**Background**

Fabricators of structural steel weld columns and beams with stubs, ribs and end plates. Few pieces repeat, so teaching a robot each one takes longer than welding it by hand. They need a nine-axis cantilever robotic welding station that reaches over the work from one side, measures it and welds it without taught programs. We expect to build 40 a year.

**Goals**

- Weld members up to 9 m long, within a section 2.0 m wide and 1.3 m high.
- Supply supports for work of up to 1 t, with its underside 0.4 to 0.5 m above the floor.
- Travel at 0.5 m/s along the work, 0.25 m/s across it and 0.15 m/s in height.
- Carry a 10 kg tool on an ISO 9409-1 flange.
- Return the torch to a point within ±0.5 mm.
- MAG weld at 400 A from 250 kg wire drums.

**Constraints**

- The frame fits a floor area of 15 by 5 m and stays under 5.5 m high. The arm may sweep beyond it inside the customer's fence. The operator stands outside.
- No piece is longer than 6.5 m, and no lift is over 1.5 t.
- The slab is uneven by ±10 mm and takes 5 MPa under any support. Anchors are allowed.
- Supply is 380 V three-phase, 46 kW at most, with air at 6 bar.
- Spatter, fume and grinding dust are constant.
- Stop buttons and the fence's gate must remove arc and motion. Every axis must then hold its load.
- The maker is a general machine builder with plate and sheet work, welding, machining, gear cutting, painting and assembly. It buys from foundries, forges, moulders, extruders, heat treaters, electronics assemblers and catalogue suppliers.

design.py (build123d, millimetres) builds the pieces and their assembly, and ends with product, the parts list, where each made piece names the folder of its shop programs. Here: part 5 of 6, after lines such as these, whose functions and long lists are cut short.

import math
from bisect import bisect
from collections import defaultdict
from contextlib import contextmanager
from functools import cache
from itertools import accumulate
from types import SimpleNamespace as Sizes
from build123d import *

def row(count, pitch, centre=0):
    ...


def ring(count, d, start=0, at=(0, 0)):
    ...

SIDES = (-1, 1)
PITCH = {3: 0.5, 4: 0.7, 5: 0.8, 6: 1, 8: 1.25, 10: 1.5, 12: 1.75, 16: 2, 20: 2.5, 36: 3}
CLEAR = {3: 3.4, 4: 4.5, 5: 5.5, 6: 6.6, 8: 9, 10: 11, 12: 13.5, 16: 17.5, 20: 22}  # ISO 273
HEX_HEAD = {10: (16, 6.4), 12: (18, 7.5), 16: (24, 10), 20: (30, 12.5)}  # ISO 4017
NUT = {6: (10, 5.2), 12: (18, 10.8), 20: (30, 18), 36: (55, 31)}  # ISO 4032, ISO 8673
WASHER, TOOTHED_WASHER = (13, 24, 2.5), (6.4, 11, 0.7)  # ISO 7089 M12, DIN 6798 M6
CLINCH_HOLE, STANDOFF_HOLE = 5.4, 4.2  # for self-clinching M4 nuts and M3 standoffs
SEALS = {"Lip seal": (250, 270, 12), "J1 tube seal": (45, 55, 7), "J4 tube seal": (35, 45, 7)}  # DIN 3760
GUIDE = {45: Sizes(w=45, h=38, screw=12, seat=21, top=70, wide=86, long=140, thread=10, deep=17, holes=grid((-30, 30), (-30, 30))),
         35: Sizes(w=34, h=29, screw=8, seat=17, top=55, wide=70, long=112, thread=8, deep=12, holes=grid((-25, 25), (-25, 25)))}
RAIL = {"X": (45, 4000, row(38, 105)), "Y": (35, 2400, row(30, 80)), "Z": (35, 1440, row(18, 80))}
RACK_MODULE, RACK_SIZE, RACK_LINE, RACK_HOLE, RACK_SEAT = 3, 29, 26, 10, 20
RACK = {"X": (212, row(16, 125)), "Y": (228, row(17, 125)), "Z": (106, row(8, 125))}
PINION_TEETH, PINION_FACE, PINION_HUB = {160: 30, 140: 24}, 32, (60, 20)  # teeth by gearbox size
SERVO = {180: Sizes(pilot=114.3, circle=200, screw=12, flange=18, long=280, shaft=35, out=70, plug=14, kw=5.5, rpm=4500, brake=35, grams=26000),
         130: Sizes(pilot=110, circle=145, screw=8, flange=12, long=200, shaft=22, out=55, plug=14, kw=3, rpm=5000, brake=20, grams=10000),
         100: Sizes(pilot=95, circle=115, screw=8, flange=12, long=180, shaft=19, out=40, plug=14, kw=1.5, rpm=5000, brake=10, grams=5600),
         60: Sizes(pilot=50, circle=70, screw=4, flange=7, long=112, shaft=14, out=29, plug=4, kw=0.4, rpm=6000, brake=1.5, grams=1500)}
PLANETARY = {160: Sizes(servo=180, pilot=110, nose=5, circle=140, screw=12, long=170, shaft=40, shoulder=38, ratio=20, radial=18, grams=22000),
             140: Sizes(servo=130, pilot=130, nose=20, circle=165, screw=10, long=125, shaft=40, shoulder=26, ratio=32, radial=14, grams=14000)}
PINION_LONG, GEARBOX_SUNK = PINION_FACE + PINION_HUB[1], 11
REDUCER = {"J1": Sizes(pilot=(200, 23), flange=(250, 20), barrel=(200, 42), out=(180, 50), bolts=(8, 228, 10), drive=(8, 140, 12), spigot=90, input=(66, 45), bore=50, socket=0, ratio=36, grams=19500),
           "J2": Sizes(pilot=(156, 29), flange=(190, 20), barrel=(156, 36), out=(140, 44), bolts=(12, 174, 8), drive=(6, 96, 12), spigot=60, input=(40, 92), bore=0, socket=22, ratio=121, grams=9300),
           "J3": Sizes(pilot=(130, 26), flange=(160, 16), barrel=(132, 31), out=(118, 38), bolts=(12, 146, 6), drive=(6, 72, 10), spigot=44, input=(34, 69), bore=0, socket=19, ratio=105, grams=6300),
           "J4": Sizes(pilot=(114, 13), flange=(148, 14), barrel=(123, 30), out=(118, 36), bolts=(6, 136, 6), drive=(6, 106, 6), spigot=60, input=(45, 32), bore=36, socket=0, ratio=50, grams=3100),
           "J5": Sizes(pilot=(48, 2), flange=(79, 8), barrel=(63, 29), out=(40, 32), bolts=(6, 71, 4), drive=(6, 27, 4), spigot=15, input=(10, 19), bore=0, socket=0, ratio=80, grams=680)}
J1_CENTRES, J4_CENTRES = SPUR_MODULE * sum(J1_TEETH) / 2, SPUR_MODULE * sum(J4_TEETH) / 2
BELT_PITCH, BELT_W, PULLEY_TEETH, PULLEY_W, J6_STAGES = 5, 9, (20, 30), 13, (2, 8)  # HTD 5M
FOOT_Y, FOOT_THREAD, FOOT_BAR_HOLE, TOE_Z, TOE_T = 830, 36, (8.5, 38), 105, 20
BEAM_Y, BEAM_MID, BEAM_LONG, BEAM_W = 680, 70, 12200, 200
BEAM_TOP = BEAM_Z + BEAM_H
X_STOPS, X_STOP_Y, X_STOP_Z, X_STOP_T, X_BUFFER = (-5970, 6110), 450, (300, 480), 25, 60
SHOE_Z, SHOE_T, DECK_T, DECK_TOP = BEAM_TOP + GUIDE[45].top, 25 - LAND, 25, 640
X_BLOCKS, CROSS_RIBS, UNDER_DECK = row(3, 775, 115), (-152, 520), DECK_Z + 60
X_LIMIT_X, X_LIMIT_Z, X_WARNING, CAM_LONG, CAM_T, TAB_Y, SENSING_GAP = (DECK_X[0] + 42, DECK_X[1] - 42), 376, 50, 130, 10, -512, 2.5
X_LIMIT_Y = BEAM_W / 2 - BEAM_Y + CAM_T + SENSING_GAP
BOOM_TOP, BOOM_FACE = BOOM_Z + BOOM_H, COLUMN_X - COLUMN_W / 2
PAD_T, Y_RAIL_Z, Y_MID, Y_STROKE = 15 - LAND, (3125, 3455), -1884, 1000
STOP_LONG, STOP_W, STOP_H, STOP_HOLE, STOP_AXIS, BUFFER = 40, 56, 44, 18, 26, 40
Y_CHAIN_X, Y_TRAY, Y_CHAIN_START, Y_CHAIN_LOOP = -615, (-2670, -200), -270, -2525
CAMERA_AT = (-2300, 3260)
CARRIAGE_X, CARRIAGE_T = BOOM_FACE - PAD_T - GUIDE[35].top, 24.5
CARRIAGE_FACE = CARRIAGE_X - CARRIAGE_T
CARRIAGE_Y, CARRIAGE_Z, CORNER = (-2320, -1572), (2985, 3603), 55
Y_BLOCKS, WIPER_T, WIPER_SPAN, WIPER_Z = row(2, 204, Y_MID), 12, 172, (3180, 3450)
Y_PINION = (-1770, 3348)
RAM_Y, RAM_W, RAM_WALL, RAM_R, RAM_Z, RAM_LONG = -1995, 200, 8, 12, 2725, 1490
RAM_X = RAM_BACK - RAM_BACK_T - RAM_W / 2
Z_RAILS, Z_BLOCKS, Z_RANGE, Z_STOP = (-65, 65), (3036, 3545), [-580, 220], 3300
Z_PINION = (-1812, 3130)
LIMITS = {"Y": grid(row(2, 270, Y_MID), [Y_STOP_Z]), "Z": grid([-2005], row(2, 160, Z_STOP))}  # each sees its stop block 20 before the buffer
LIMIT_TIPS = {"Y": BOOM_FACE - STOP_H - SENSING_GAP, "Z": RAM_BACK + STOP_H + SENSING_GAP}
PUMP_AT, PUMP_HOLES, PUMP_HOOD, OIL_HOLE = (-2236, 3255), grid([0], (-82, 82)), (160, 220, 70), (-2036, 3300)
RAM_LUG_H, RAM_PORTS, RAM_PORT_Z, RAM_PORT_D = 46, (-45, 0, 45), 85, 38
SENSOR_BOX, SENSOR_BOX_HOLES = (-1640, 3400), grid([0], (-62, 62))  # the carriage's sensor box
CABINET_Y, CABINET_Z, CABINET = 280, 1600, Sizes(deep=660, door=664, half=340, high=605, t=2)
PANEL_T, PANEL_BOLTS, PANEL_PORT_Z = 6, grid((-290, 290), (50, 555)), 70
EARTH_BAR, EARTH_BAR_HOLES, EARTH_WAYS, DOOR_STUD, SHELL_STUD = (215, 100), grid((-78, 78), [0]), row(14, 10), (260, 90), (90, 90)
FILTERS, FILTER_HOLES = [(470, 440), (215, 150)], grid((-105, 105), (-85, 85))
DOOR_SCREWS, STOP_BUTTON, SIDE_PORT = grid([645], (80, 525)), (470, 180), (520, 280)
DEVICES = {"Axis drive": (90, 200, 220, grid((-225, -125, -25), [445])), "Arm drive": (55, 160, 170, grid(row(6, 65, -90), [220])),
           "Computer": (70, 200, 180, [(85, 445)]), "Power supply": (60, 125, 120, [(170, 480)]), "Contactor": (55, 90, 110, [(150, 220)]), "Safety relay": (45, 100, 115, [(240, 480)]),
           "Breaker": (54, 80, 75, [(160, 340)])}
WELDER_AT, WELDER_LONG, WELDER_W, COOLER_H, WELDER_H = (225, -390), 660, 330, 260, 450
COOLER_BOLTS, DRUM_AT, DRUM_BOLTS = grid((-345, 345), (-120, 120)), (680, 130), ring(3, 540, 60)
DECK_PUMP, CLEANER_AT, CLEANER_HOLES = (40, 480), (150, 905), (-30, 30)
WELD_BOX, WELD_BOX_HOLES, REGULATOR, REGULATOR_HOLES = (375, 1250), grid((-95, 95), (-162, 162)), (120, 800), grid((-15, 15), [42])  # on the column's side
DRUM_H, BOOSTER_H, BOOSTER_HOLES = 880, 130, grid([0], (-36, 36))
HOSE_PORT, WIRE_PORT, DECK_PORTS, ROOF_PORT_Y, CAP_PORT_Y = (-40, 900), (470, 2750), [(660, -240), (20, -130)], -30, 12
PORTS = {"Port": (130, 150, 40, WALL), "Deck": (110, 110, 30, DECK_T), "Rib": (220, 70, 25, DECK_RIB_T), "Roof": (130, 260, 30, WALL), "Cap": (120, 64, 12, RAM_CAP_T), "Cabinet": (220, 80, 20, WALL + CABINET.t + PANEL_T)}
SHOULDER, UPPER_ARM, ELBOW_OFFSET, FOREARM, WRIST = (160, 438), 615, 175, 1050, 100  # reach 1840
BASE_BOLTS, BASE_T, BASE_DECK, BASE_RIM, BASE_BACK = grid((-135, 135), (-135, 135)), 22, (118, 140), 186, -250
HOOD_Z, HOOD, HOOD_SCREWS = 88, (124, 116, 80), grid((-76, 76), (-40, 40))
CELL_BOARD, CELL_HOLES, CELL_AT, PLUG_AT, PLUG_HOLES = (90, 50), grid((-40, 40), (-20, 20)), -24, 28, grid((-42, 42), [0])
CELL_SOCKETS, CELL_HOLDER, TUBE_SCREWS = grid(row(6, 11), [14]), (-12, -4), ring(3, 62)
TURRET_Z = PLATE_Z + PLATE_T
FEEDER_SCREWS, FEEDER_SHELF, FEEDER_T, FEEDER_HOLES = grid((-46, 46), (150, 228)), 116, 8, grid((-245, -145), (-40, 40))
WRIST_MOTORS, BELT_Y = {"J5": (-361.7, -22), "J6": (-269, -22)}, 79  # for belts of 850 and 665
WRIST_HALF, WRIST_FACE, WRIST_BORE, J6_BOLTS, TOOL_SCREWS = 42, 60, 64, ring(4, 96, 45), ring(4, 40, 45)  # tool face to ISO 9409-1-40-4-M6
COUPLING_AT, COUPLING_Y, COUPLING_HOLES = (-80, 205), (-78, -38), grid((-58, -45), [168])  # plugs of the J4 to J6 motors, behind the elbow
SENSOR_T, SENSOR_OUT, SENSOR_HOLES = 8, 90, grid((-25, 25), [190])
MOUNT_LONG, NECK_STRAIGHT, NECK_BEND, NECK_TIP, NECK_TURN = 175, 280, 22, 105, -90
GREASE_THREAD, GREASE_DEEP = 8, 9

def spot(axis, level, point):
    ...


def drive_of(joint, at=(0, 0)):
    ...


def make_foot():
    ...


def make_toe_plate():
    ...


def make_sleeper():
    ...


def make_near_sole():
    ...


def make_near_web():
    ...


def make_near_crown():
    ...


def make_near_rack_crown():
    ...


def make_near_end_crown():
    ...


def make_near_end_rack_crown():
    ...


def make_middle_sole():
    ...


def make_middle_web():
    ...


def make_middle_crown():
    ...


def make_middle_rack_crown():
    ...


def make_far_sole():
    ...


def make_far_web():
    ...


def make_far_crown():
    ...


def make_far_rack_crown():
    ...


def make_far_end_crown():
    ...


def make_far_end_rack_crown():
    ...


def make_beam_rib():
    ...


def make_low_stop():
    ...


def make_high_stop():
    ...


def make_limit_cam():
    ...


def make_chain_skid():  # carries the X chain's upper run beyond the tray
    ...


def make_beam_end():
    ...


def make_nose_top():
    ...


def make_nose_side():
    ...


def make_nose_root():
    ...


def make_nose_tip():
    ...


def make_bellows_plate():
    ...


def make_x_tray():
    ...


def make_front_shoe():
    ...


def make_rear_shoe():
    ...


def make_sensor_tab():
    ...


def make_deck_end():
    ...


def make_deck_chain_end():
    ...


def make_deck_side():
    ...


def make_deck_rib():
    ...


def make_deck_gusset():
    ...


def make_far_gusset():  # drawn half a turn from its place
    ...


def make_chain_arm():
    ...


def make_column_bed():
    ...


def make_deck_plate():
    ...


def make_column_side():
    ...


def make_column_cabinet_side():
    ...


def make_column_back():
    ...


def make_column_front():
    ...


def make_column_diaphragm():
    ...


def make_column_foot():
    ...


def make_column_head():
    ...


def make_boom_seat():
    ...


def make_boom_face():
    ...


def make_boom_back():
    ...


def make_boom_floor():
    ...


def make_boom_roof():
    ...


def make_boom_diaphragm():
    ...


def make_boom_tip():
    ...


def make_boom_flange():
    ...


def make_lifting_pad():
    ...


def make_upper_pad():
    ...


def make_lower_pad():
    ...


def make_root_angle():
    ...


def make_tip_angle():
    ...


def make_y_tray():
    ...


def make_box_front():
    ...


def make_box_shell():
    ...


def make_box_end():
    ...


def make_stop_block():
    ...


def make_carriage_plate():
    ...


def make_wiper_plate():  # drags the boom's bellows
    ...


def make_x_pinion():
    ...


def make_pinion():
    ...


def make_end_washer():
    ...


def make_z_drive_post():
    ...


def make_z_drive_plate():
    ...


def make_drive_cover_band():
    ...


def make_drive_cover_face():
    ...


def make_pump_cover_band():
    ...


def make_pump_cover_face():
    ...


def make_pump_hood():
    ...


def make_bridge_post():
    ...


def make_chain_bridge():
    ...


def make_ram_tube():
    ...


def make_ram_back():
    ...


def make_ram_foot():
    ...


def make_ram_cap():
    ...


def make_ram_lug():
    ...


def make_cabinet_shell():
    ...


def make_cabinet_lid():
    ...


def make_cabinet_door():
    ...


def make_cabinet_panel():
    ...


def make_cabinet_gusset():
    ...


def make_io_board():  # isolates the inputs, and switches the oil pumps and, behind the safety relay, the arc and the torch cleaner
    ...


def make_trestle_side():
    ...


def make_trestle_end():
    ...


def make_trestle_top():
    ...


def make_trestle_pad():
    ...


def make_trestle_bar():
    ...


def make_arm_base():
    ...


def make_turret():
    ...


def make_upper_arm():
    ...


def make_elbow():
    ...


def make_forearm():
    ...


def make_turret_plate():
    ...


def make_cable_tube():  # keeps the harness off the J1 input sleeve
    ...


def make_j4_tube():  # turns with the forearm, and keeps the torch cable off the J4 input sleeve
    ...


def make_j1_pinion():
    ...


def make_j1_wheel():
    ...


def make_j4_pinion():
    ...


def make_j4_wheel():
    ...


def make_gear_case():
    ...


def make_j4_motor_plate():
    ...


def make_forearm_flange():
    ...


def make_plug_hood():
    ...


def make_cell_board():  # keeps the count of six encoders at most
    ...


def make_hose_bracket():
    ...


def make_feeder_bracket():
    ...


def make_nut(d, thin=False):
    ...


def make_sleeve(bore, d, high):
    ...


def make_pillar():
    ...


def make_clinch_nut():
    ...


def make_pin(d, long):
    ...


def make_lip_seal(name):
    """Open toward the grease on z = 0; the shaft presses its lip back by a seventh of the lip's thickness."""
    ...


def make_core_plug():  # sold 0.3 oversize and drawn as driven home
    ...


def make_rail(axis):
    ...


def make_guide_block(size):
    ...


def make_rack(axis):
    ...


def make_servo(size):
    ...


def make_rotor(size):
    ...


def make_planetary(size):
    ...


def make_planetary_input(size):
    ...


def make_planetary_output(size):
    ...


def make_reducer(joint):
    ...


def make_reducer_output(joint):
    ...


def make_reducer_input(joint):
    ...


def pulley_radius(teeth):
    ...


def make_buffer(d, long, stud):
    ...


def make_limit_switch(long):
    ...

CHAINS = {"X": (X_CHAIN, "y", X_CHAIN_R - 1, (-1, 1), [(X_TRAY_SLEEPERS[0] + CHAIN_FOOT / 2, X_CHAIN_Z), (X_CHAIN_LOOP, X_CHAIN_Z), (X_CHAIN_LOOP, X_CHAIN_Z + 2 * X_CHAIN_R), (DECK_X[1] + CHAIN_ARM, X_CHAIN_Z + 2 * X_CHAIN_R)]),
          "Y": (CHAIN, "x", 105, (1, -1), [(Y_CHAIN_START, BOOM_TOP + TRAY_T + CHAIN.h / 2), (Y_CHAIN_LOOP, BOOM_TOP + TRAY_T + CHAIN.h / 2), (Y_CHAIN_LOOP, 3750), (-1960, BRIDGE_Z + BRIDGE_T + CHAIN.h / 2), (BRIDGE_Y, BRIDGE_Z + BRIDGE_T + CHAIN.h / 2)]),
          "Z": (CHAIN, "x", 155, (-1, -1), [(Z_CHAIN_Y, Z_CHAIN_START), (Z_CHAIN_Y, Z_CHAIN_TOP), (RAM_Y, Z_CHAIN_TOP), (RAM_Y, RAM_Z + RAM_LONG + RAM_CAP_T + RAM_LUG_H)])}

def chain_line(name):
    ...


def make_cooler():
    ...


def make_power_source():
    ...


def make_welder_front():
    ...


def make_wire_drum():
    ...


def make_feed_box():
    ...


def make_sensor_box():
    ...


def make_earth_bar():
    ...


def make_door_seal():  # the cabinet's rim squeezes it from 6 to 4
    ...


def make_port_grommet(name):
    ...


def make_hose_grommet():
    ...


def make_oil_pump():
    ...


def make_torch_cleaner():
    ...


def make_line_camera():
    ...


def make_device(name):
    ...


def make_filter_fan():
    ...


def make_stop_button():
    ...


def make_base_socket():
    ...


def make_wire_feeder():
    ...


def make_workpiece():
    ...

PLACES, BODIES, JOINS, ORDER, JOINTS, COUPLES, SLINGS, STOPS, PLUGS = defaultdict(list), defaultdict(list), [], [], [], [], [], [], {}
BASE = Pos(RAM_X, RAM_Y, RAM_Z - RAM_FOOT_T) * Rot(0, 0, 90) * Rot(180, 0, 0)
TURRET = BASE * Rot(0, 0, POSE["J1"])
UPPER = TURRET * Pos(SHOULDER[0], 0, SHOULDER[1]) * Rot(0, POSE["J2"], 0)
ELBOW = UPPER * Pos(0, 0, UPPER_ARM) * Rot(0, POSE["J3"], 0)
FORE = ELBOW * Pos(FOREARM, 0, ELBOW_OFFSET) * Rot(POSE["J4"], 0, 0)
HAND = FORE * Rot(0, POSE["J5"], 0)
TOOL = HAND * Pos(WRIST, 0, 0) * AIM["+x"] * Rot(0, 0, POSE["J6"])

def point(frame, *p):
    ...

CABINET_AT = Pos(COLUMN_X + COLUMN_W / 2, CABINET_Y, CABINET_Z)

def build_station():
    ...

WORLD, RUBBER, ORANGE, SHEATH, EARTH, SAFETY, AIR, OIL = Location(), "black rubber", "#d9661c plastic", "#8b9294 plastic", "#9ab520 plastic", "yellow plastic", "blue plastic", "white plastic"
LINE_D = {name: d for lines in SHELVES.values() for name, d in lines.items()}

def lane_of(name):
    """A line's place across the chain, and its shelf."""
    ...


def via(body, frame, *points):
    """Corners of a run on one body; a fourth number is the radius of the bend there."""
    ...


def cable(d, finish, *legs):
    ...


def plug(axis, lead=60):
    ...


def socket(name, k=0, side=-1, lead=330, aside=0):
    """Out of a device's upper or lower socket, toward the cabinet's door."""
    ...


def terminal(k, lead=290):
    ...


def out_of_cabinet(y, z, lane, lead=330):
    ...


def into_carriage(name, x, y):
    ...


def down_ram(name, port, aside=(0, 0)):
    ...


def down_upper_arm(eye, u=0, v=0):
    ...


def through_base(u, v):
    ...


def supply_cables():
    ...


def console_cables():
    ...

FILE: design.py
def cabinet_wires():
    drives = [(name, k) for name in ("Axis drive", "Arm drive") for k in range(len(DEVICES[name][3]))]
    next_door = [(a, b) for a, b in zip(drives, drives[1:]) if a[0] == b[0]]
    mains = [(drives[2], ("Contactor", 0)), (drives[-1], ("Contactor", 0)), *next_door]
    control = [(("Power supply", 0), ("Computer", 0)), (("Power supply", 0), ("Safety relay", 0)), *[((name, 0), drives[2]) for name in ("Computer", "Power supply", "Safety relay")], (drives[0], drives[3]), *next_door]
    inside, face = lambda *points: via("column", CABINET_AT, *points), CABINET.t + PANEL_T
    earth = lambda k, lead: inside((face + 10, EARTH_BAR[0] + EARTH_WAYS[k], EARTH_BAR[1]), (lead, EARTH_BAR[0] + EARTH_WAYS[k], EARTH_BAR[1]))
    wall, eye = -CABINET.half, TOOTHED_WASHER[2] + NUT[6][1] + 0.5
    door, shell = CABINET.door - eye, CABINET.half - CABINET.t - eye
    return [
        *[cable(11, RUBBER, socket(*a, 1, 300, -4), socket(*b, 1, 300, 4)[::-1]) for a, b in mains],  # 3 x 6 mm2
        *[cable(6, SHEATH, socket(*a, 1, 275, 8), socket(*b, 1, 275, -8)[::-1]) for a, b in control],
        cable(5, SAFETY, socket("Safety relay", lead=200), socket("Contactor", side=1, lead=200)[::-1]),
        cable(5, SAFETY, socket("Safety relay", lead=STOP_BUTTON[0]), inside((STOP_BUTTON[0], wall + 90, STOP_BUTTON[1]), (STOP_BUTTON[0], wall + 40, STOP_BUTTON[1]))),  # W5
        cable(5, SAFETY, socket("Safety relay", lead=170, aside=6), terminal(7, 170)[::-1]),
        cable(11, RUBBER, socket("Contactor", lead=220, aside=-8), socket("Breaker", lead=220)[::-1]),  # ahead of the contacts, so that a stop leaves 24 V on
        cable(7, RUBBER, socket("Breaker", 0, 1, 240), socket("Power supply", 0, 1, 240, -4)[::-1]),
        *[cable(5, EARTH, earth(k, 262), socket(*drive, lead=262, aside=10)[::-1]) for k, drive in enumerate(drives)],
        cable(5, EARTH, socket("Contactor", lead=170, aside=10), earth(9, 170)[::-1]),  # earth core of W1
        cable(5, EARTH, earth(10, 120), inside((400, 300, 20), (480, 150, 20), (door, DOOR_STUD[0] - 60, DOOR_STUD[1]), (door, DOOR_STUD[0] - 5, DOOR_STUD[1]))),
        cable(5, EARTH, earth(11, 60), inside((60, *PANEL_BOLTS[2]), (face + HEX_HEAD[10][1], *PANEL_BOLTS[2]))),  # to the column
        cable(5, EARTH, earth(12, SHELL_STUD[0]), inside((SHELL_STUD[0], shell, SHELL_STUD[1] + 70), (SHELL_STUD[0], shell, SHELL_STUD[1] + 5))),
        cable(5, EARTH, earth(13, 200), socket("Power supply", lead=200, aside=10)[::-1]),
        cable(5, SHEATH, socket("Power supply", lead=180), terminal(0, 180)[::-1]),
        cable(6, SHEATH, socket("Computer", lead=250, aside=10), terminal(1, 250)[::-1]),
        *[cable(4, SHEATH, socket("Power supply", lead=420), inside((420, wall + 70, z), (x + 60, wall + 70, z), (x + 60, wall + 45, z))) for x, z in FILTERS],  # W6
    ]


def frame_cables():
    deck, cover = lambda *points: via("column", WORLD, *points), lambda *points: via("carriage", WORLD, *points)
    (py, pz), rear = HOSE_PORT, WELDER_AT[0] + WELDER_LONG / 2
    to_deck = lambda y, z, lane, u, v, lead=290: out_of_cabinet(y, z, lane, lead) + deck((lane, py + 150, 1100), (lane, py + u, pz + v), (-60, py + u, pz + v))
    to_welder = lambda u: (via("column", CABINET_AT, (SIDE_PORT[0] + u, -150, SIDE_PORT[1]), (SIDE_PORT[0] + u, -CABINET.half - 70, SIDE_PORT[1]))
                           + deck((420 + u, -140, 1560), (rear + 70, WELDER_AT[1] + 70 + 3 * u, 1420), (rear + 70, WELDER_AT[1] + 70 + 3 * u, 1260), (rear, WELDER_AT[1] + 70 + 3 * u, 1260)))
    pump, sensors, (by, bz) = (CARRIAGE_FACE - 30, PUMP_AT[0] + 50, PUMP_AT[1] - 35), CARRIAGE_FACE - 12, SENSOR_BOX
    runs = [
        cable(16, ORANGE, socket("Axis drive"), to_deck(-90, 50, -290, 35, 30, 330), plug("X", 160)),  # W7
        cable(LINE_D["Y"], ORANGE, socket("Axis drive", 1), out_of_cabinet(-65, 50, -480), into_carriage("Y", -852, -1684), cover((point(PLUGS["Y"].at, 0, 0, 0)[0], Y_PINION[0], CARRIAGE_Z[1] - 70)), plug("Y")[1:]),  # W8
        cable(LINE_D["Z"], ORANGE, socket("Axis drive", 2), out_of_cabinet(-42, 50, -500), into_carriage("Z", -852, -1702), cover((-1171, -1720, 3480)), plug("Z", 90)),  # W9
        cable(LINE_D["sensors"], SHEATH, terminal(2), out_of_cabinet(20, 95, -520, 290), into_carriage("sensors", sensors - 4, -1700)[:-1], cover((sensors - 4, -1700, bz + 45), (sensors - 4, by - 15, bz + 45))),  # W10
        cable(6, SHEATH, cover((sensors, by - 15, bz + 33), (sensors, -1730, bz + 33), (sensors, -1780, Y_RAIL_Z[1]), (sensors, -2120, Y_RAIL_Z[1]), (pump[0], -2140, pump[2]), pump)),
        cable(8, RUBBER, terminal(4), to_welder(-7)),  # W11
        cable(8, RUBBER, socket("Computer", lead=400, aside=5), to_welder(7)),  # W19
        cable(7, SAFETY, socket("Safety relay", lead=290), to_deck(35, 95, -270, 40, 55), deck((-60, WELD_BOX[0], pz + 55), (-60, WELD_BOX[0], WELD_BOX[1] - 150))),  # W20
        cable(7, RUBBER, deck((rear, WELDER_AT[1] + 120, 1080), (DRUM_AT[0] + 100, WELDER_AT[1] + 120, 1080), (DRUM_AT[0] + 100, -140, 1330), *[(DRUM_AT[0] + 100, DRUM_AT[1] - v, DECK_TOP + DRUM_H + BOOSTER_H / 2) for v in (80, 25)])),  # W21
        cable(6, SHEATH, terminal(5), to_deck(48, 95, -255, 40, -40), deck((DECK_PUMP[0], 330, DECK_TOP + 90), (DECK_PUMP[0], DECK_PUMP[1] - 70, DECK_TOP + 90))),  # W12
        cable(6, RUBBER, terminal(6), to_deck(60, 95, -245, -40, -45), deck((-60, -180, 830), (-400, -180, 830), (-400, -180, CLEANER_AT[1] - 30))),  # W13
        cable(8, RUBBER, socket("Computer", lead=360, aside=-10), out_of_cabinet(5, 95, -440, 360), deck((-440, 260, 3130), (-575, 60, 3420), (-575, 60, BOOM_TOP + 25), (-300, -150, BOOM_TOP + 5), (-200, -1900, BOOM_TOP + 5), (-94, -1990, BOOM_TOP + 20), (-94, -1990, CAMERA_AT[1]), (-94, CAMERA_AT[0] + 240, CAMERA_AT[1]))),  # W14
    ]
    for s, x in zip(SIDES, X_LIMIT_X):  # W15
        lane = -420 + 10 * s
        runs.append(cable(5, SHEATH, terminal(3), out_of_cabinet(78 + 5 * s, 95, lane, 290), deck((lane, 120, 800), (lane, 95, UNDER_DECK), (x, 95, UNDER_DECK), (x, 95, 600), (x, -430, 600), (x, -430, X_LIMIT_Z), (x, X_LIMIT_Y + 80, X_LIMIT_Z))))
    for s, (y, z) in zip((1, -1), LIMITS["Y"]):
        runs.append(cable(4, SHEATH, cover((LIMIT_TIPS["Y"] - 45, y, z), (CARRIAGE_FACE - 4, y + 30, z), (CARRIAGE_FACE - 4, -1680 - 3 * s, z), (sensors, -1680 - 3 * s, bz - 40 + 6 * s), (sensors, by - 15, bz - 40 + 6 * s))))
    for s, (y, z) in zip(SIDES, LIMITS["Z"]):
        back = CARRIAGE_X + 6
        runs.append(cable(4, SHEATH, cover((back, y, z - 6), (back, y, z - 35), (back, Y_MID + 3 * s, z - 35), (back, Y_MID + 3 * s, 3530), (back, -1770, 3560), (back, -1745, 3640), (sensors, -1686 + 3 * s, 3660), (sensors, -1686 + 3 * s, bz - 8 + 6 * s), (sensors, by - 15, bz - 8 + 6 * s))))
    return runs


def dress_pack():
    deck, front, port_z = lambda *points: via("column", WORLD, *points), WELDER_AT[0] - WELDER_LONG / 2 - 16, RAM_Z + RAM_PORT_Z
    slack = [(-1115, -2325, 2650), (-1115, -2465, 2300), (-1110, -2565, 2050), (-890, -2515, 2090), (-880, -2400, 2370)]  # for J1
    loop = lambda port, k: via("ram", WORLD, (RAM_X + RAM_PORTS[port], -2168, port_z, 105), *[(x, y - k, z + k / 2, 105) for x, y, z in slack])
    on_deck = deck((front, WELDER_AT[1], 955), (front - 130, WELDER_AT[1], 955, 105), (front - 130, -260, 1180, 105), (-120, -188, 1290, 105), (70, -150, 1200, 105), (70, *HOSE_PORT, 105), (-560, *HOSE_PORT, 105))
    on_arm = loop(0, 0) + via("upper arm", UPPER, (-207, -176, -110, 105)) + down_upper_arm("hose") + via("elbow", ELBOW, (-450, -150, 90, 105), (-690, -40, 55, 105), (-600, -20, 275, 105))  # with a bow for J3
    into_feeder = via("elbow", ELBOW, (-280, -20, 275))
    rising = lambda name: deck((Y_CHAIN_X + 70 + lane_of(name)[0], 170 + 2 * lane_of(name)[1], 1200))
    runs = [
        # W16: weld current in two cables of 50 mm2, water, gas and the feeder's control, sleeved outside the chains; in the sleeves they are drawn on one line
        *[cable(LINE_D[name], RUBBER, on_deck, rising(name), down_ram(name, 0), on_arm, into_feeder) for name in ("current 1", "current 2", "water out", "water back", "gas", "feeder")],
        cable(34, RUBBER, on_deck),
        cable(34, RUBBER, via("ram", WORLD, (RAM_X + RAM_PORTS[0], RAM_Y - RAM_W / 2, port_z)), on_arm, into_feeder),
        # Cooling water, out and back, between the cooler and the plug of W16
        *[cable(10, finish, deck((front, y + 60 * s, DECK_TOP + 200), (front - 70, y + 60 * s, DECK_TOP + 200), (front - 70, y + 26 * s, 935), (front, y + 12 * s, 945))) for s, finish in zip(SIDES, ("blue rubber", "red rubber")) for y in WELDER_AT[1:]],
        # Wire conduit with a roller liner (friction 0.03), from the booster on the drum to the feeder
        cable(LINE_D["wire"], RUBBER, deck((*DRUM_AT, DECK_TOP + DRUM_H + BOOSTER_H), (*DRUM_AT, 1730, 200), (DRUM_AT[0], WIRE_PORT[0], 2100, 400), (DRUM_AT[0], *WIRE_PORT, 400), (-520, *WIRE_PORT, 250)),
              down_ram("wire", 2)[1:], loop(2, 21), via("upper arm", UPPER, (-207, -140, -130, 105)), down_upper_arm("hose", 0, 36), via("elbow", ELBOW, (-450, -100, 10, 120), (-665, -30, -95, 120), (-610, 10, ELBOW_OFFSET, 120), (-280, 10, ELBOW_OFFSET))),
        # Torch cable, through the hollow J4, the wrist's yoke and the hollow J6; from the J6 motor to the flange it is long enough to keep R60 over all of J5
        cable(20, RUBBER, via("elbow", ELBOW, (-90, 0, ELBOW_OFFSET), (100, 0, ELBOW_OFFSET - 6)), via("forearm", FORE, (-740, 0, -6), (-470, 0, 16), (-380, 0, 24), (-215, 0, 24, 80)), via("wrist", HAND, (-60, 0, 0, 70)), via("flange", TOOL, (0, 0, SENSOR_T + 30))),
        # W22: from the computer, in the sleeve of W16, with a bow under the elbow for J4, tied under the forearm, and with a loop round the torch for J5 and J6, to the seam finder
        cable(LINE_D["seam finder"], RUBBER, socket("Computer", lead=345, aside=-5), out_of_cabinet(-8, 95, -510, 345), down_ram("seam finder", 0), on_arm, via("elbow", ELBOW, (-390, -20, 275), (-300, -50, 385), (-150, -110, 340), (-60, -100, 150), (170, -100, 130), (235, -120, 335, 60), (370, -90, 335, 60)),
              via("forearm", FORE, (-600, -35, 52), (-380, -30, 85), (-150, -30, 85)), via("flange", TOOL, (-110, -50, 60, 60), (-125, -100, 245, 60), (20, -140, 245, 60), (75, -125, 85), (SENSOR_OUT + 17, -30, 85), (SENSOR_OUT + 17, -30, 175))),
    ]
    power, signal = (BASE_BACK - HOOD[2] - 28, HOOD_Z + PLUG_AT - 18), (BASE_BACK - HOOD[2] / 2, HOOD_Z + HOOD[1] / 2 + 28)
    ends = [*([(power[0], y, 5), (power[0], y, power[1])] for y in row(3, -20)), [(signal[0], -115, 5), (signal[0], -115, signal[1]), (signal[0], -36, signal[1])]]
    for k, (name, drive, (u, v), end) in enumerate(zip(("J2", "J1 and J3", "J4 to J6", "encoders"), (1, 0, 4, 2), ring(4, 19), ends)):  # W17, whose tails to the other drives are left out
        runs.append(cable(LINE_D[name], RUBBER, socket("Arm drive", drive), out_of_cabinet(16 * k - 22, 52, -540), down_ram(name, 1, (u, v)), via("ram", WORLD, (RAM_X + u, -2170, port_z + v)), via("ram", BASE, *end)))
    return runs


def arm_cables():
    turret, elbow, base = lambda *points: via("turret", TURRET, *points), lambda *points: via("elbow", ELBOW, *points), lambda *points: via("ram", BASE, *points)
    wrist_leads = dict(zip(("J4", "J5", "J6"), ring(3, 11, 90)))
    lanes = {"J1": (-11, 6), "J2": (11, 6), "J3": (0, 14)} | {joint: (u, v - 8) for joint, (u, v) in wrist_leads.items()}
    runs = [
        cable(11, ORANGE, through_base(*lanes["J1"]), turret((*lanes["J1"], 290), (-22, 6, 375), (-14, 140, 385), (-J1_CENTRES, 140, TURRET_Z + 0.68 * SERVO[100].long)), plug("J1")[1:]),
        cable(12, SHEATH, through_base(*lanes["J2"]), turret((*lanes["J2"], 310), (2, 6, 410), (2, 135, 410), (70, 146, 290)), plug("J2", 65)),
        # With a bow behind the turret for J2, and another round its motor for J3
        cable(9, RUBBER, through_base(*lanes["J3"]), turret((*lanes["J3"], 470), (-130, 20, 495, 55), (-120, 20, 625, 55)), via("upper arm", UPPER, (-120, 20, 190, 100), (-50, 60, 400, 200)),
              elbow((-20, 110, -110, 60), (150, 130, -135, 60)), plug("J3", 100)),
    ]
    inner, cell, middle = BASE_BACK - HOOD[2] + 20, HOOD_Z + CELL_AT, BASE_BACK - HOOD[2] / 2
    for (y, z), (u, v) in zip(CELL_SOCKETS, sorted(lanes.values(), key=lambda lane: lane[1])):  # each lead's tails to the signal socket and to the cell board
        fork = (2 * v, HOOD_Z + PLUG_AT - u)
        runs += [cable(4, SHEATH, base((middle + 14, 2 * v, HOOD_Z + HOOD[1] / 2 - 16), (BASE_BACK, *fork))), cable(2.5, "red plastic", base((inner, y, cell + z), (inner + 22, y, cell + z), (BASE_BACK, *fork)))]
    for joint, (u, v) in wrist_leads.items():  # with a bow beside the J2 hub and another behind the elbow, for the two joints' whole ranges
        x, z = COUPLING_AT[0] + 2 * u, COUPLING_AT[1] - 2 * v
        runs.append(cable(9, SHEATH, through_base(*lanes[joint]), turret((*lanes[joint], 385 + v), (u - 5, -120, 385 + v), (u - 20, -235 - v, 270 + v, 60), (u - 90, -250 - v, 420, 90)), down_upper_arm("conduit", u, v),
                          elbow((-290 + u, -190 + v, 60, 90), (-230 + u, -250 + v, 230, 90), (x, -150, z), (x, COUPLING_Y[0], z))))
        if joint == "J4":
            end = elbow((0, 0, 208 - v), (25, 37, 225), (67, 37, ELBOW_OFFSET + J4_CENTRES))
        else:
            (along, high), s = WRIST_MOTORS[joint], math.copysign(1, -u)
            end = elbow((-15, -u, 208), (30, -u, ELBOW_OFFSET + 14), (130, -u, ELBOW_OFFSET + 10)) + via("forearm", FORE, (-740, -u, 10), (-500, 17 * s, 16), (along + 36, 17 * s, 24, 30), (along + 36, 15 * s, high + 10))
        runs.append(cable(9, SHEATH, elbow((x, COUPLING_Y[1], z), (x, -u, z, 30)), end))  # the motor's flying lead
    return runs


def oil_lines():
    # From block to block; each end is a metering tee, or a drip nozzle over the teeth
    deck, cover = lambda *points: cable(4, OIL, via("column", WORLD, *points)), lambda *points: cable(4, OIL, via("carriage", WORLD, *points))
    side, z, (first, middle, _), cap = BEAM_Y - GUIDE[45].wide / 2 + 2, BEAM_TOP + 45, X_BLOCKS, GUIDE[45].long / 2 - 8
    lane, outlet, hole = side - 40, (DECK_PUMP[1] - 35, DECK_TOP + 30), (middle + 30, BEAM_Y - 30)
    runs = [deck((DECK_PUMP[0] + 50, *outlet), (hole[0], *outlet), (*hole, outlet[1]), (*hole, UNDER_DECK), (middle - cap, lane, UNDER_DECK), (middle - cap, lane, z + 10), (middle - cap, side, z + 10)),
            deck(*[(first - cap, s * y, level) for s in (1, -1) for y, level in ((side, z), (lane, z), (lane, 580))[::s]]),
            deck((middle + cap, side, z + 10), (middle + cap, BEAM_Y - BEAM_W / 2 + 3, z + 10), (middle + cap, BEAM_Y - BEAM_W / 2 + 3, BEAM_TOP + RACK_SIZE + 4))]
    runs += [deck((a + cap, s * side, z), (a + cap, s * lane, z), (b - cap, s * lane, z), (b - cap, s * side, z)) for s in SIDES for a, b in zip(X_BLOCKS, X_BLOCKS[1:])]
    half, end, (outer, inner) = GUIDE[35].wide / 2, GUIDE[35].long / 2, [RAM_Y + y for y in Z_RAILS]
    front, flat, back, pump, teeth = CARRIAGE_FACE - 18, CARRIAGE_FACE - 4, CARRIAGE_X + 15, PUMP_AT[0] + 50, RACK_MODULE * (PINION_TEETH[140] / 2 + 1) + 4
    for s, level, rail in zip(SIDES, Z_BLOCKS, Y_RAIL_Z):
        z, y = PUMP_AT[1] - 35 + 14 * s, OIL_HOLE[0]
        runs += [cover((front, pump, z), (front, -2130, z), (front, -2130, level), (front, outer - half, level)), cover((flat, outer + half, level), (flat, inner - half, level)),
                 cover((front, pump, z - 10 * s), (front, y - 60, z - 10 * s), (front, y, OIL_HOLE[1] + 2 * s), (back, y, OIL_HOLE[1] + 2 * s), (back, y, rail - s * (half - 2))),
                 cover((back, Y_BLOCKS[0] + end, rail), (back, Y_BLOCKS[1] - end, rail))]
    y, z = Y_BLOCKS[1] - end + 8, Z_BLOCKS[0] + 34
    return runs + [cover((flat, inner + half, z), (flat, inner + 70, z), (flat, inner + 70, Z_PINION[1] + teeth), (flat, Z_PINION[0], Z_PINION[1] + teeth), (flat - 30, Z_PINION[0], Z_PINION[1] + teeth)),
                   cover((back, y, Y_RAIL_Z[1] - half + 2), (back, y, Y_PINION[1]), (back + 22, Y_PINION[0] - teeth, Y_PINION[1]))]


def run_cables():
    return supply_cables() + console_cables() + cabinet_wires() + frame_cables() + dress_pack() + arm_cables() + oil_lines()


SHOW = [{"move": {"Z": 200, "J5": 12}, "seconds": 0.7},
        {"move": {"X": -1280, "Y": -150, "J1": 25, "J4": -29, "J6": -230}, "seconds": 1.5},
        {"move": {"Y": -805, "J1": 5, "J2": -8, "J3": 10, "J5": 0, "J6": -30}, "seconds": 0.8},
        {"move": {"Z": 15}, "seconds": 0.5},
        {"move": {"X": -830}, "seconds": 1.4, "steady": True},
        {"move": {"Z": 200}, "seconds": 0.4},
        {"move": {"X": 0, "Y": 0, "J1": 0, "J2": 0, "J3": 0, "J4": 0, "J6": 0}, "seconds": 1},
        {"move": {"Z": 0}, "seconds": 0.4}]


# ================================================================ materials and bought names
BLUE, YELLOW, BLACK, GREY, SILVER = "#1b6ad0 paint", "#f0c020 paint", "black paint", "dark grey paint", "#b4b4bc paint"
S355, S235, DC01, C45, GEAR_STEEL = "structural steel S355", "mild steel S235", "steel DC01", "steel C45", "case-hardening steel 16MnCr5"
MADE = [
    (S355, BLUE, "Near sole, Near web, Near crown, Near rack crown, Middle sole, Middle web, Middle crown, Middle rack crown, Far sole, Far web, Far crown, Far rack crown"),
    (S355, BLUE, "Sleeper, Toe plate, Beam rib, Beam end, Nose root, Nose tip, Deck plate, Deck side, Deck rib, Deck end, Deck chain end, Front shoe, Rear shoe, Chain arm"),
    (S355, BLUE, "Column side, Column cabinet side, Column back, Column front, Column diaphragm, Column foot, Column head, Boom seat, Boom floor, Boom face, Boom back, Boom roof, Boom diaphragm, Boom tip, Boom flange"),
    (S355, BLUE, "Lifting pad, Upper pad, Lower pad, Box front, Carriage plate, Wiper plate, Z drive post, Z drive plate, Ram tube, Ram back, Ram foot, Ram cap, Ram lug"),
    (S355, YELLOW, "Low stop, High stop"),
    (S235, BLUE, "Nose top, Nose side, Box shell, Box end, X tray, Trestle top, Trestle side, Trestle end, Trestle pad"),
    (S235, BLACK, "Bellows plate, Root angle, Bridge post, Cabinet gusset"),
    (S355, BLACK, "Hose bracket"),
    ("aluminium 5052-H32", BLACK, "Feeder bracket"),
    (S235, GREY, "Tip angle, Y tray"),
    (S235, "grey paint", "Chain bridge"),
    (S235, "steel", "Trestle bar"),
    (S235, "blackened steel", "End washer"),
    (DC01, YELLOW, "Drive cover band, Drive cover face, Pump cover band, Pump cover face, Pump hood"),
    (DC01, GREY, "Cabinet shell, Cabinet lid, Cabinet door"),
    (DC01, BLUE, "Plug hood"),
    (C45, "blackened steel", "Foot, Stop block, Trunnion, J6 shaft"),
    (GEAR_STEEL, "blackened steel", "X pinion, Pinion, J1 pinion, J1 wheel, J4 pinion, J4 wheel"),
    ("ductile iron", BLUE, "Arm base, Turret, Upper arm"),
    (C45, BLUE, "Turret plate"),
    ("aluminium A356", BLUE, "Elbow, Forearm"),
    ("aluminium 6061-T6", BLUE, "Gear case, Forearm flange, Wrist, J5 cover, J6 cover"),
    (C45, "blackened steel", "Cable tube, J4 tube"),
    ("aluminium 6061-T6", "aluminium", "J4 motor plate, Wrist motor plate, Cabinet panel"),
    ("aluminium 5052-H32", "aluminium", "Sensor bracket"),
    (S235, BLUE, "Sensor tab, Limit cam, Chain skid"),
    ("FR4", "green plastic", "Cell board, IO board"),
    (S235, BLUE, "Hatch, Tie bar"),
    ("aluminium 5052-H32", BLUE, "Rib cover"),
    (DC01, SILVER, "Console front, Console back, Console side"),
    (S235, SILVER, "Console base"),
    (DC01, BLACK, "Console fascia"),
    (S355, BLUE, "Near end crown, Near end rack crown, Far end crown, Far end rack crown, Column bed, Deck gusset, Far gusset"),
]


def bought(name, grams, finish="steel", material="steel", *threads):
    return {"bought": name, "grams": round(grams, 1), "finish": finish, "material": material, "threads": [t for some in threads for t in some]}


def threads(d, a, b, axis="z", at=((0, 0),), male=False, pitch=None):
    return [{"male": male, "d": d, "pitch": pitch or PITCH[d], "from": list(spot(axis, a, p)), "to": list(spot(axis, b, p))} for p in at]


def list_pieces():
    pieces = {name: {"folder": name.lower().replace(" ", "_"), "material": material, "finish": finish} for material, finish, names in MADE for name in names.split(", ")}
    pieces["Foot"]["threads"] = threads(FOOT_THREAD, 145.5, 58, male=True)
    pieces["Toe plate"]["threads"] = threads(FOOT_THREAD, 0, TOE_T)
    standards = {"Screw": "ISO4762", "Bolt": "ISO4017", "Button screw": "ISO7380", "Set screw": "ISO4026", "Nut": "ISO4032", "Washer": "ISO7089", "Dowel": "ISO2338"}
    pieces |= {name: {"bought": f"{standards[kind]} {size}"} for name in PLACES for kind, _, size in [name.rpartition(" ")] if kind in standards}
    for size, m in SERVO.items():
        name = f"AC servo motor {m.kw} kW 3000 rpm ({m.rpm} at most), {size} flange, with shaft seal, 24 V brake of {m.brake} N m and absolute encoder" + ", on a flying lead with keyed plug" * (size == 60)
        pieces |= {f"Servo {size}": bought(name, 0.75 * m.grams, BLACK, "aluminium"), f"Rotor {size}": bought(name, 0.25 * m.grams)}
    for size, g in PLANETARY.items():
        name, m, end = f"planetary gearbox size {size}, {g.ratio}:1, with tapered roller bearings for {g.radial} kN at the pinion", SERVO[g.servo], g.shoulder + PINION_LONG - 1
        pieces[f"Gearbox {size}"] = bought(name, 0.85 * g.grams, "aluminium", "steel", threads(g.screw, 0, -22, at=ring(4, g.circle, 45)), threads(m.screw, -g.long, 22 - g.long, at=ring(4, m.circle, 45)))
        pieces[f"Gearbox input {size}"] = bought(name, 0.04 * g.grams)
        pieces[f"Gearbox output {size}"] = bought(name, 0.11 * g.grams, "steel", "steel", threads(10, end, end - 22))
    for joint, g in REDUCER.items():
        name = f"{'hollow ' * bool(g.bore)}{'cycloidal' if joint < 'J4' else 'strain wave'} reducer {g.flange[0]} mm, {g.ratio}:1, with output bearing and seals"
        pieces[f"{joint} reducer"] = bought(name, 0.58 * g.grams, BLUE if joint < "J5" else "steel")
        pieces[f"{joint} output"] = bought(name, 0.39 * g.grams, "steel", "steel", threads(g.drive[2], g.out[1], g.out[1] - 1.75 * g.drive[2] - 1, at=drive_of(joint)))
        pieces[f"{joint} input"] = bought(name, 0.03 * g.grams)
    angled, welder, torch = f"right-angle hollow rotary gearbox 84 mm, {math.prod(J6_STAGES)}:1, with output bearing and seals", "MAG power source 500 A 31 kVA 380 V with water cooler and fieldbus", "water-cooled robot torch 500 A"
    for teeth, grams, start in zip(PULLEY_TEETH, (22, 58), (9.3, 4.02)):
        pieces[f"Pulley {teeth}"] = bought(f"timing pulley HTD 5M, {teeth} teeth, 9 wide", grams, "aluminium", "aluminium", threads(4, pulley_radius(teeth), start, "x", [(0, PULLEY_W / 2)]))
    for axis, (size, long, _) in RAIL.items():
        pieces[f"{axis} rail"] = bought(f"profile guide rail size {size} x {long}, hardened and ground", long * {45: 10.4, 35: 6.3}[size])
        pieces[f"{axis} rack"] = bought(f"hardened rack module 3, 29 x 29, {RACK[axis][0]} teeth", 55 * RACK[axis][0], "blackened steel")
        pieces[f"{axis} chain"] = bought(f"cable drag chain {CHAINS[axis][0].h} x {CHAINS[axis][0].w}, R{CHAINS[axis][2]}, with dividers and end brackets", chain_line(axis).length * CHAINS[axis][0].w / 55, "black plastic", "PA6")
    for name, size, grams in (("X block", 45, 2750), ("Guide block", 35, 1450)):
        g = GUIDE[size]
        pieces[name] = bought(f"ball guide block size {size}, preloaded, with seals and scrapers", grams, "steel", "steel", threads(g.thread, g.top, g.top - g.deep, at=g.holes))
    for name, grams in (("Near track bellows", 5200), ("Far track bellows", 5100), ("Boom bellows upper", 600), ("Boom bellows lower", 480)):
        pieces[name] = bought(f"pleated way cover of flame-resistant fabric, {name.lower()}", grams, "black fabric", "fabric")
    for name, sizes in SEALS.items():
        pieces[name] = bought("radial shaft seal {}x{}x{}".format(*sizes), sizes[0] * sizes[2] / 33, "black rubber", "rubber NBR")
    for name, (w, h, _, wall) in PORTS.items():
        pieces[f"{name} grommet"] = bought(f"cable grommet {w} x {h}", (w + h) * (wall + 10) / 130, "black rubber", "rubber EPDM")
    return pieces | {
        "J6 reducer": bought(angled, 400, BLUE, "aluminium"),
        "J6 output": bought(angled, 650, "steel", "steel", threads(6, WRIST, WRIST - 12, "x", TOOL_SCREWS)),
        "J6 layshaft": bought(angled, 48),
        "J6 input": bought(angled, 22),
        "J5 belt": bought("timing belt HTD 850-5M-9", 20, "black rubber", "rubber CR"),
        "J6 belt": bought("timing belt HTD 665-5M-9", 16, "black rubber", "rubber CR"),
        "Bearing 6800 outer": {"bought": "BEARING 6800"},
        "Bearing 6800 inner": {"bought": "BEARING 6800"},
        "Bearing 6806 outer": bought("ball bearing 6806-2RS 30x42x7", 15),
        "Bearing 6806 inner": bought("ball bearing 6806-2RS 30x42x7", 9),
        "Sensor nut": {"bought": "ISO4035 M12x1"},
        "Clinch nut": {"bought": "CLINCH M4"},
        "Standoff": {"bought": "STANDOFF M3x12"},
        "Spacer": bought("spacer sleeve 10.1 x 12.5 x 7", 2),
        "Toothed washer": bought("toothed lock washer DIN 6798 M6", 0.3, "zinc steel"),
        "Grease nipple": bought("grease nipple DIN 71412 M8x1", 5, "zinc steel", "steel", threads(GREASE_THREAD, 2, -6, male=True, pitch=1)),
        "Relief plug": bought("grease relief plug M8x1, 0.3 bar", 4, "zinc steel", "steel", threads(GREASE_THREAD, 2, -6, male=True, pitch=1)),
        "Blanking plug": bought("rubber bung for a 9 mm hole", 1, "black rubber", "rubber EPDM"),
        "Door seal": bought("self-adhesive EPDM foam strip 10 x 6", 6, "black rubber", "foam"),
        "Earth bar": bought("brass earth terminal bar, fourteen ways with spring washers", 100, "brass", "brass"),
        "Work clamp": bought("welding return screw clamp 600 A for 120 mm2", 800, "brass", "brass"),
        "Core plug": bought("core plug DIN 443 42", 18, "zinc steel"),
        "Foot nut": bought("hexagon nut ISO 8673 M36x3", 390, "blackened steel", "steel", threads(FOOT_THREAD, 0, NUT[FOOT_THREAD][1])),
        "Pillar": bought("hexagon spacer M3 x 10, male and female", 2, "brass", "brass", threads(3, 0, -5, male=True), threads(3, 10, 3)),
        "Track buffer": bought("polyurethane buffer 63 x 60 with M10 stud", 200, "#e0a020 plastic", "TPU", threads(10, 0, -16, male=True)),
        "Buffer": bought("polyurethane buffer 36 x 40 with M8 stud", 48, "#8a6a3c plastic", "TPU", threads(8, 0, -16, male=True)),
        "Track limit switch": bought("inductive limit sensor M12 x 80, range 4 mm, 24 V", 45, "chrome", "brass", threads(12, 0, -80, male=True, pitch=1)),
        "Limit switch": bought("inductive limit sensor M12 x 45, range 4 mm, 24 V", 25, "chrome", "brass", threads(12, 0, -45, male=True, pitch=1)),
        "Feed box": bought("supply terminal box 380 V 100 A with isolator, branch fuses of 32 A and 50 A, earth bar, glands, sockets for console and gate, and outside couplings for gas and air", 4200, "grey paint"),
        "Sensor box": bought("six-way M12 distribution box 24 V", 140, "yellow plastic", "PA6"),
        "Hose grommet": bought("cable grommet 38", 4, "black rubber", "rubber EPDM"),
        "Oil pump": bought("automatic lubrication pump 24 V 20 W", 1800, "grey plastic", "PA6"),
        "Cooler": bought(welder, 28000, "#1f4a9c paint"),
        "Power source": bought(welder, 52000, "#1f4a9c paint"),
        "Welder front": bought(welder, 3000, "black plastic", "ABS"),
        "Wire drum": bought("welding wire drum 250 kg with hood and base ring", 262000, "#5f86ad paint", "steel", threads(6, DRUM_H, DRUM_H - 14, at=BOOSTER_HOLES)),
        "Wire booster": bought("push wire feeder for a drum's hood, 24 V 60 W, torque-controlled", 2600, BLACK, "aluminium"),
        "Weld contactors": bought("enclosed pair of contactors in series, 380 V 65 A, 24 V coils, mirror contacts, with glands", 6500, GREY),
        "Air regulator": bought("air filter regulator G1/4, 6 bar, with bracket", 300, "dark grey plastic", "aluminium"),
        "Touch panel": bought("panel computer with 19 inch touch screen, 24 V 40 W", 5200, "#8fa6ad plastic", "aluminium"),
        "Keyboard drawer": bought("lockable keyboard drawer in its case, 540 wide", 5500, SILVER),
        "Push button": bought("push button 22 mm, one contact", 35, "green plastic", "PA6", threads(22, 0, -40, male=True, pitch=1.5)),
        "Motor couplings": bought("holder with three keyed hybrid motor connectors 500 V 10 A", 190, "black plastic", "PA6"),
        "Torch cleaner": bought("torch cleaner with reamer, cutter and spray, air 6 bar, with its 24 V valves and home sensor", 7000, BLACK),
        "Line camera": bought("line-scan stereo camera 24 V 20 W", 2600, BLACK, "aluminium"),
        "Axis drive": bought("EtherCAT servo drive 380 V 5.5 kW with brake output, safe torque off and encoder backup", 3800, "dark grey plastic", "aluminium"),
        "Arm drive": bought("EtherCAT servo drive 380 V 3 kW with brake output and safe torque off", 1600, "dark grey plastic", "aluminium"),
        "Computer": bought("real-time industrial computer 24 V 60 W", 2400, "aluminium", "aluminium"),
        "Power supply": bought("power supply 380 V to 24 V 20 A, fused", 1000, "aluminium", "aluminium"),
        "Contactor": bought("contactor 380 V 40 A with 32 A circuit breaker, 24 V coil and mirror contact", 700, "grey plastic", "PA6"),
        "Breaker": bought("three-pole circuit breaker 380 V 6 A", 330, "light grey plastic", "PA6"),
        "Safety relay": bought("safety relay 24 V with three dual-channel inputs, monitored reset and four contacts", 360, "yellow plastic", "PA6"),
        "Filter fan": bought("filter fan 24 V 10 W", 900, "light grey plastic", "ABS"),
        "Stop button": bought("emergency stop button 22 mm, two contacts", 50, "red plastic", "PA6", threads(22, 0, -40, male=True, pitch=1.5)),
        "Button nut": bought("ring nut M22x1.5", 3, "black plastic", "PA6", threads(22, 0, 6, pitch=1.5)),
        "Base socket": bought("heavy-duty connector 500 V, 3 poles of 40 A, 20 poles of 16 A and earth, keyed", 320, GREY, "aluminium"),
        "Signal socket": bought("heavy-duty connector, 42 poles of 10 A, screened and keyed", 300, GREY, "aluminium"),
        "Wire feeder": bought("four-roll robot wire feeder 24 V 100 W with gas valve", 6000, BLACK, "aluminium", threads(6, FEEDER_SHELF, FEEDER_SHELF + 14, at=FEEDER_HOLES)),
        "Torch mount": bought("insulated collision mount for a " + torch, 1500, "black plastic", "aluminium", threads(24, MOUNT_LONG, MOUNT_LONG - 20, pitch=1.5)),
        "Torch neck": bought("extended neck, 22 degrees, for a " + torch, 1000, "chrome", "brass", threads(24, 0, -18, male=True, pitch=1.5)),
        "Seam finder": bought("laser seam finder 175 x 107 x 34, 24 V 10 W", 600, BLACK, "aluminium", threads(5, 0, 10, "x", SENSOR_HOLES)),
        "Workpiece": bought("H column with stubs and end plates, tacked for welding", 740000, "#584c4e paint") | {"prop": True},
    }


def drive(joint, rated, peak, speed, **more):
    return {"joint": joint, "by": PLUGS[joint].motor, "rated": rated, "peak": peak, "speed": speed, "brake": True, **more}


def copies(name, piece):
    return [place * piece for place in PLACES[name]]


if __name__ == "__main__":
    build_station()

    assembly = Compound(children=[
        *copies("Sleeper", make_sleeper()),  # Sleeper
        *copies("Toe plate", make_toe_plate()),  # Toe plate
        *copies("Foot", make_foot()),  # Foot
        *copies("Foot nut", make_nut(FOOT_THREAD)),  # Foot nut
        *copies("Near sole", make_near_sole()),  # Near sole
        *copies("Near web", make_near_web()),  # Near web
        *copies("Near crown", make_near_crown()),  # Near crown
        *copies("Near end crown", make_near_end_crown()),  # Near end crown
        *copies("Beam rib", make_beam_rib()),  # Beam rib
        *copies("Beam end", make_beam_end()),  # Beam end
        *copies("Low stop", make_low_stop()),  # Low stop
        *copies("Limit cam", make_limit_cam()),  # Limit cam
        *copies("Middle sole", make_middle_sole()),  # Middle sole
        *copies("Middle web", make_middle_web()),  # Middle web
        *copies("Middle crown", make_middle_crown()),  # Middle crown
        *copies("Far sole", make_far_sole()),  # Far sole
        *copies("Far web", make_far_web()),  # Far web
        *copies("Far crown", make_far_crown()),  # Far crown
        *copies("Far end crown", make_far_end_crown()),  # Far end crown
        *copies("High stop", make_high_stop()),  # High stop
        *copies("X rail", make_rail("X")),  # X rail
        *copies("Near rack crown", make_near_rack_crown()),  # Near rack crown
        *copies("Near end rack crown", make_near_end_rack_crown()),  # Near end rack crown
        *copies("Middle rack crown", make_middle_rack_crown()),  # Middle rack crown
        *copies("Far rack crown", make_far_rack_crown()),  # Far rack crown
        *copies("Far end rack crown", make_far_end_rack_crown()),  # Far end rack crown
        *copies("X rack", make_rack("X")),  # X rack
        *copies("Track buffer", make_buffer(63, X_BUFFER, 10)),  # Track buffer
        *copies("X tray", make_x_tray()),  # X tray
        *copies("Chain skid", make_chain_skid()),  # Chain skid
        *copies("Feed box", make_feed_box()),  # Feed box
        *copies("X block", make_guide_block(45)),  # X block
        *copies("Nose top", make_nose_top()),  # Nose top
        *copies("Nose side", make_nose_side()),  # Nose side
        *copies("Nose root", make_nose_root()),  # Nose root
        *copies("Nose tip", make_nose_tip()),  # Nose tip
        *copies("Bellows plate", make_bellows_plate()),  # Bellows plate
        *copies("Trestle top", make_trestle_top()),  # Trestle top
        *copies("Trestle side", make_trestle_side()),  # Trestle side
        *copies("Trestle end", make_trestle_end()),  # Trestle end
        *copies("Trestle pad", make_trestle_pad()),  # Trestle pad
        *copies("Trestle bar", make_trestle_bar()),  # Trestle bar
        *copies("Workpiece", make_workpiece()),  # Workpiece
        *copies("Deck plate", make_deck_plate()),  # Deck plate
        *copies("Column bed", make_column_bed()),  # Column bed
        *copies("Deck side", make_deck_side()),  # Deck side
        *copies("Deck rib", make_deck_rib()),  # Deck rib
        *copies("Deck end", make_deck_end()),  # Deck end
        *copies("Deck chain end", make_deck_chain_end()),  # Deck chain end
        *copies("Deck gusset", make_deck_gusset()),  # Deck gusset
        *copies("Far gusset", make_far_gusset()),  # Far gusset
        *copies("Front shoe", make_front_shoe()),  # Front shoe
        *copies("Rear shoe", make_rear_shoe()),  # Rear shoe
        *copies("Chain arm", make_chain_arm()),  # Chain arm
        *copies("Sensor tab", make_sensor_tab()),  # Sensor tab
        *copies("Deck grommet", make_port_grommet("Deck")),  # Deck grommet
        *copies("Rib grommet", make_port_grommet("Rib")),  # Rib grommet
        *copies("Gearbox 160", make_planetary(160)),  # Gearbox 160
        *copies("Gearbox input 160", make_planetary_input(160)),  # Gearbox input 160
        *copies("Gearbox output 160", make_planetary_output(160)),  # Gearbox output 160
        *copies("X pinion", make_x_pinion()),  # X pinion
        *copies("End washer", make_end_washer()),  # End washer
        *copies("Track limit switch", make_limit_switch(80)),  # Track limit switch
        *copies("Sensor nut", make_nut(12, thin=True)),  # Sensor nut
        *copies("Servo 180", make_servo(180)),  # Servo 180
        *copies("Rotor 180", make_rotor(180)),  # Rotor 180
        *copies("Column side", make_column_side()),  # Column side
        *copies("Column back", make_column_back()),  # Column back
        *copies("Column diaphragm", make_column_diaphragm()),  # Column diaphragm
        *copies("Column front", make_column_front()),  # Column front
        *copies("Column cabinet side", make_column_cabinet_side()),  # Column cabinet side
        *copies("Column foot", make_column_foot()),  # Column foot
        *copies("Column head", make_column_head()),  # Column head
        *copies("Cabinet gusset", make_cabinet_gusset()),  # Cabinet gusset
        *copies("Boom floor", make_boom_floor()),  # Boom floor
        *copies("Boom face", make_boom_face()),  # Boom face
        *copies("Boom back", make_boom_back()),  # Boom back
        *copies("Boom diaphragm", make_boom_diaphragm()),  # Boom diaphragm
        *copies("Boom roof", make_boom_roof()),  # Boom roof
        *copies("Boom tip", make_boom_tip()),  # Boom tip
        *copies("Boom flange", make_boom_flange()),  # Boom flange
        *copies("Boom seat", make_boom_seat()),  # Boom seat
        *copies("Lifting pad", make_lifting_pad()),  # Lifting pad
        *copies("Lower pad", make_lower_pad()),  # Lower pad
        *copies("Upper pad", make_upper_pad()),  # Upper pad
        *copies("Roof grommet", make_port_grommet("Roof")),  # Roof grommet
        *copies("Box front", make_box_front()),  # Box front
        *copies("Box shell", make_box_shell()),  # Box shell
        *copies("Box end", make_box_end()),  # Box end
        *copies("Y tray", make_y_tray()),  # Y tray
        *copies("Y rail", make_rail("Y")),  # Y rail
        *copies("Y rack", make_rack("Y")),  # Y rack
        *copies("Stop block", make_stop_block()),  # Stop block
        *copies("Buffer", make_buffer(36, BUFFER, 8)),  # Buffer
        *copies("Guide block", make_guide_block(35)),  # Guide block
        *copies("Carriage plate", make_carriage_plate()),  # Carriage plate
        *copies("Gearbox 140", make_planetary(140)),  # Gearbox 140
        *copies("Gearbox input 140", make_planetary_input(140)),  # Gearbox input 140
        *copies("Gearbox output 140", make_planetary_output(140)),  # Gearbox output 140
        *copies("Pinion", make_pinion()),  # Pinion
        *copies("Wiper plate", make_wiper_plate()),  # Wiper plate
        *copies("Limit switch", make_limit_switch(45)),  # Limit switch
        *copies("Bridge post", make_bridge_post()),  # Bridge post
        *copies("Chain bridge", make_chain_bridge()),  # Chain bridge
        *copies("Ram tube", make_ram_tube()),  # Ram tube
        *copies("Ram foot", make_ram_foot()),  # Ram foot
        *copies("Ram back", make_ram_back()),  # Ram back
        *copies("Ram cap", make_ram_cap()),  # Ram cap
        *copies("Ram lug", make_ram_lug()),  # Ram lug
        *copies("Z rail", make_rail("Z")),  # Z rail
        *copies("Z rack", make_rack("Z")),  # Z rack
        *copies("Z drive post", make_z_drive_post()),  # Z drive post
        *copies("Z drive plate", make_z_drive_plate()),  # Z drive plate
        *copies("Servo 130", make_servo(130)),  # Servo 130
        *copies("Rotor 130", make_rotor(130)),  # Rotor 130
        *copies("Sensor box", make_sensor_box()),  # Sensor box
        *copies("Hose grommet", make_hose_grommet()),  # Hose grommet
        *copies("Cap grommet", make_port_grommet("Cap")),  # Cap grommet
        *copies("Oil pump", make_oil_pump()),  # Oil pump
        *copies("Drive cover band", make_drive_cover_band()),  # Drive cover band
        *copies("Drive cover face", make_drive_cover_face()),  # Drive cover face
        *copies("Pump cover band", make_pump_cover_band()),  # Pump cover band
        *copies("Pump cover face", make_pump_cover_face()),  # Pump cover face
        *copies("Pump hood", make_pump_hood()),  # Pump hood
        *copies("Tip angle", make_tip_angle()),  # Tip angle
        *copies("Root angle", make_root_angle()),  # Root angle
        *copies("Cabinet shell", make_cabinet_shell()),  # Cabinet shell
        *copies("Cabinet lid", make_cabinet_lid()),  # Cabinet lid
        *copies("Clinch nut", make_clinch_nut()),  # Clinch nut
        *copies("Cabinet panel", make_cabinet_panel()),  # Cabinet panel
        *copies("Cabinet grommet", make_port_grommet("Cabinet")),  # Cabinet grommet
        *copies("Earth bar", make_earth_bar()),  # Earth bar
        *copies("Axis drive", make_device("Axis drive")),  # Axis drive
        *copies("Arm drive", make_device("Arm drive")),  # Arm drive
        *copies("Computer", make_device("Computer")),  # Computer
        *copies("Power supply", make_device("Power supply")),  # Power supply
        *copies("Contactor", make_device("Contactor")),  # Contactor
        *copies("Safety relay", make_device("Safety relay")),  # Safety relay
        *copies("Pillar", make_pillar()),  # Pillar
        *copies("IO board", make_io_board()),  # IO board
        *copies("Filter fan", make_filter_fan()),  # Filter fan
        *copies("Stop button", make_stop_button()),  # Stop button
        *copies("Button nut", make_sleeve(22, 30, 6)),  # Button nut
        *copies("Cabinet door", make_cabinet_door()),  # Cabinet door
        *copies("Door seal", make_door_seal()),  # Door seal
        *copies("Port grommet", make_port_grommet("Port")),  # Port grommet
        *copies("Cooler", make_cooler()),  # Cooler
        *copies("Power source", make_power_source()),  # Power source
        *copies("Welder front", make_welder_front()),  # Welder front
        *copies("Wire drum", make_wire_drum()),  # Wire drum
        *copies("Torch cleaner", make_torch_cleaner()),  # Torch cleaner
        *copies("Line camera", make_line_camera()),  # Line camera
        *copies("Turret", make_turret()),  # Turret
        *copies("Turret plate", make_turret_plate()),  # Turret plate
        *copies("J1 tube seal", make_lip_seal("J1 tube seal")),  # J1 tube seal
        *copies("J1 reducer", make_reducer("J1")),  # J1 reducer
        *copies("J1 output", make_reducer_output("J1")),  # J1 output
        *copies("J1 input", make_reducer_input("J1")),  # J1 input
        *copies("J1 wheel", make_j1_wheel()),  # J1 wheel
        *copies("Arm base", make_arm_base()),  # Arm base
        *copies("Lip seal", make_lip_seal("Lip seal")),  # Lip seal
        *copies("Cable tube", make_cable_tube()),  # Cable tube
        *copies("Plug hood", make_plug_hood()),  # Plug hood
        *copies("Base socket", make_base_socket()),  # Base socket
        *copies("Standoff", make_sleeve(3, STANDOFF_HOLE, 12)),  # Standoff
        *copies("Cell board", make_cell_board()),  # Cell board
        *copies("Servo 100", make_servo(100)),  # Servo 100
        *copies("Rotor 100", make_rotor(100)),  # Rotor 100
        *copies("J1 pinion", make_j1_pinion()),  # J1 pinion
        *copies("J2 reducer", make_reducer("J2")),  # J2 reducer
        *copies("J2 output", make_reducer_output("J2")),  # J2 output
        *copies("J2 input", make_reducer_input("J2")),  # J2 input
        *copies("Upper arm", make_upper_arm()),  # Upper arm
        *copies("Core plug", make_core_plug()),  # Core plug
        *copies("Blanking plug", make_pin(CLEAR[8] + 1, 6)),  # Blanking plug
        *copies("Hose bracket", make_hose_bracket()),  # Hose bracket
        *copies("Elbow", make_elbow()),  # Elbow
        *copies("J3 reducer", make_reducer("J3")),  # J3 reducer
        *copies("J3 output", make_reducer_output("J3")),  # J3 output
        *copies("J3 input", make_reducer_input("J3")),  # J3 input
        *copies("Gear case", make_gear_case()),  # Gear case
        *copies("J4 tube seal", make_lip_seal("J4 tube seal")),  # J4 tube seal
        *copies("J4 reducer", make_reducer("J4")),  # J4 reducer
        *copies("J4 output", make_reducer_output("J4")),  # J4 output
        *copies("J4 input", make_reducer_input("J4")),  # J4 input
        *copies("J4 wheel", make_j4_wheel()),  # J4 wheel
        *copies("J4 motor plate", make_j4_motor_plate()),  # J4 motor plate
        *copies("Servo 60", make_servo(60)),  # Servo 60
        *copies("Rotor 60", make_rotor(60)),  # Rotor 60
        *copies("J4 pinion", make_j4_pinion()),  # J4 pinion
        *copies("Feeder bracket", make_feeder_bracket()),  # Feeder bracket
        *copies("Wire feeder", make_wire_feeder()),  # Wire feeder
        *copies("Forearm", make_forearm()),  # Forearm
        *copies("Forearm flange", make_forearm_flange()),  # Forearm flange
        *copies("J4 tube", make_j4_tube()),  # J4 tube
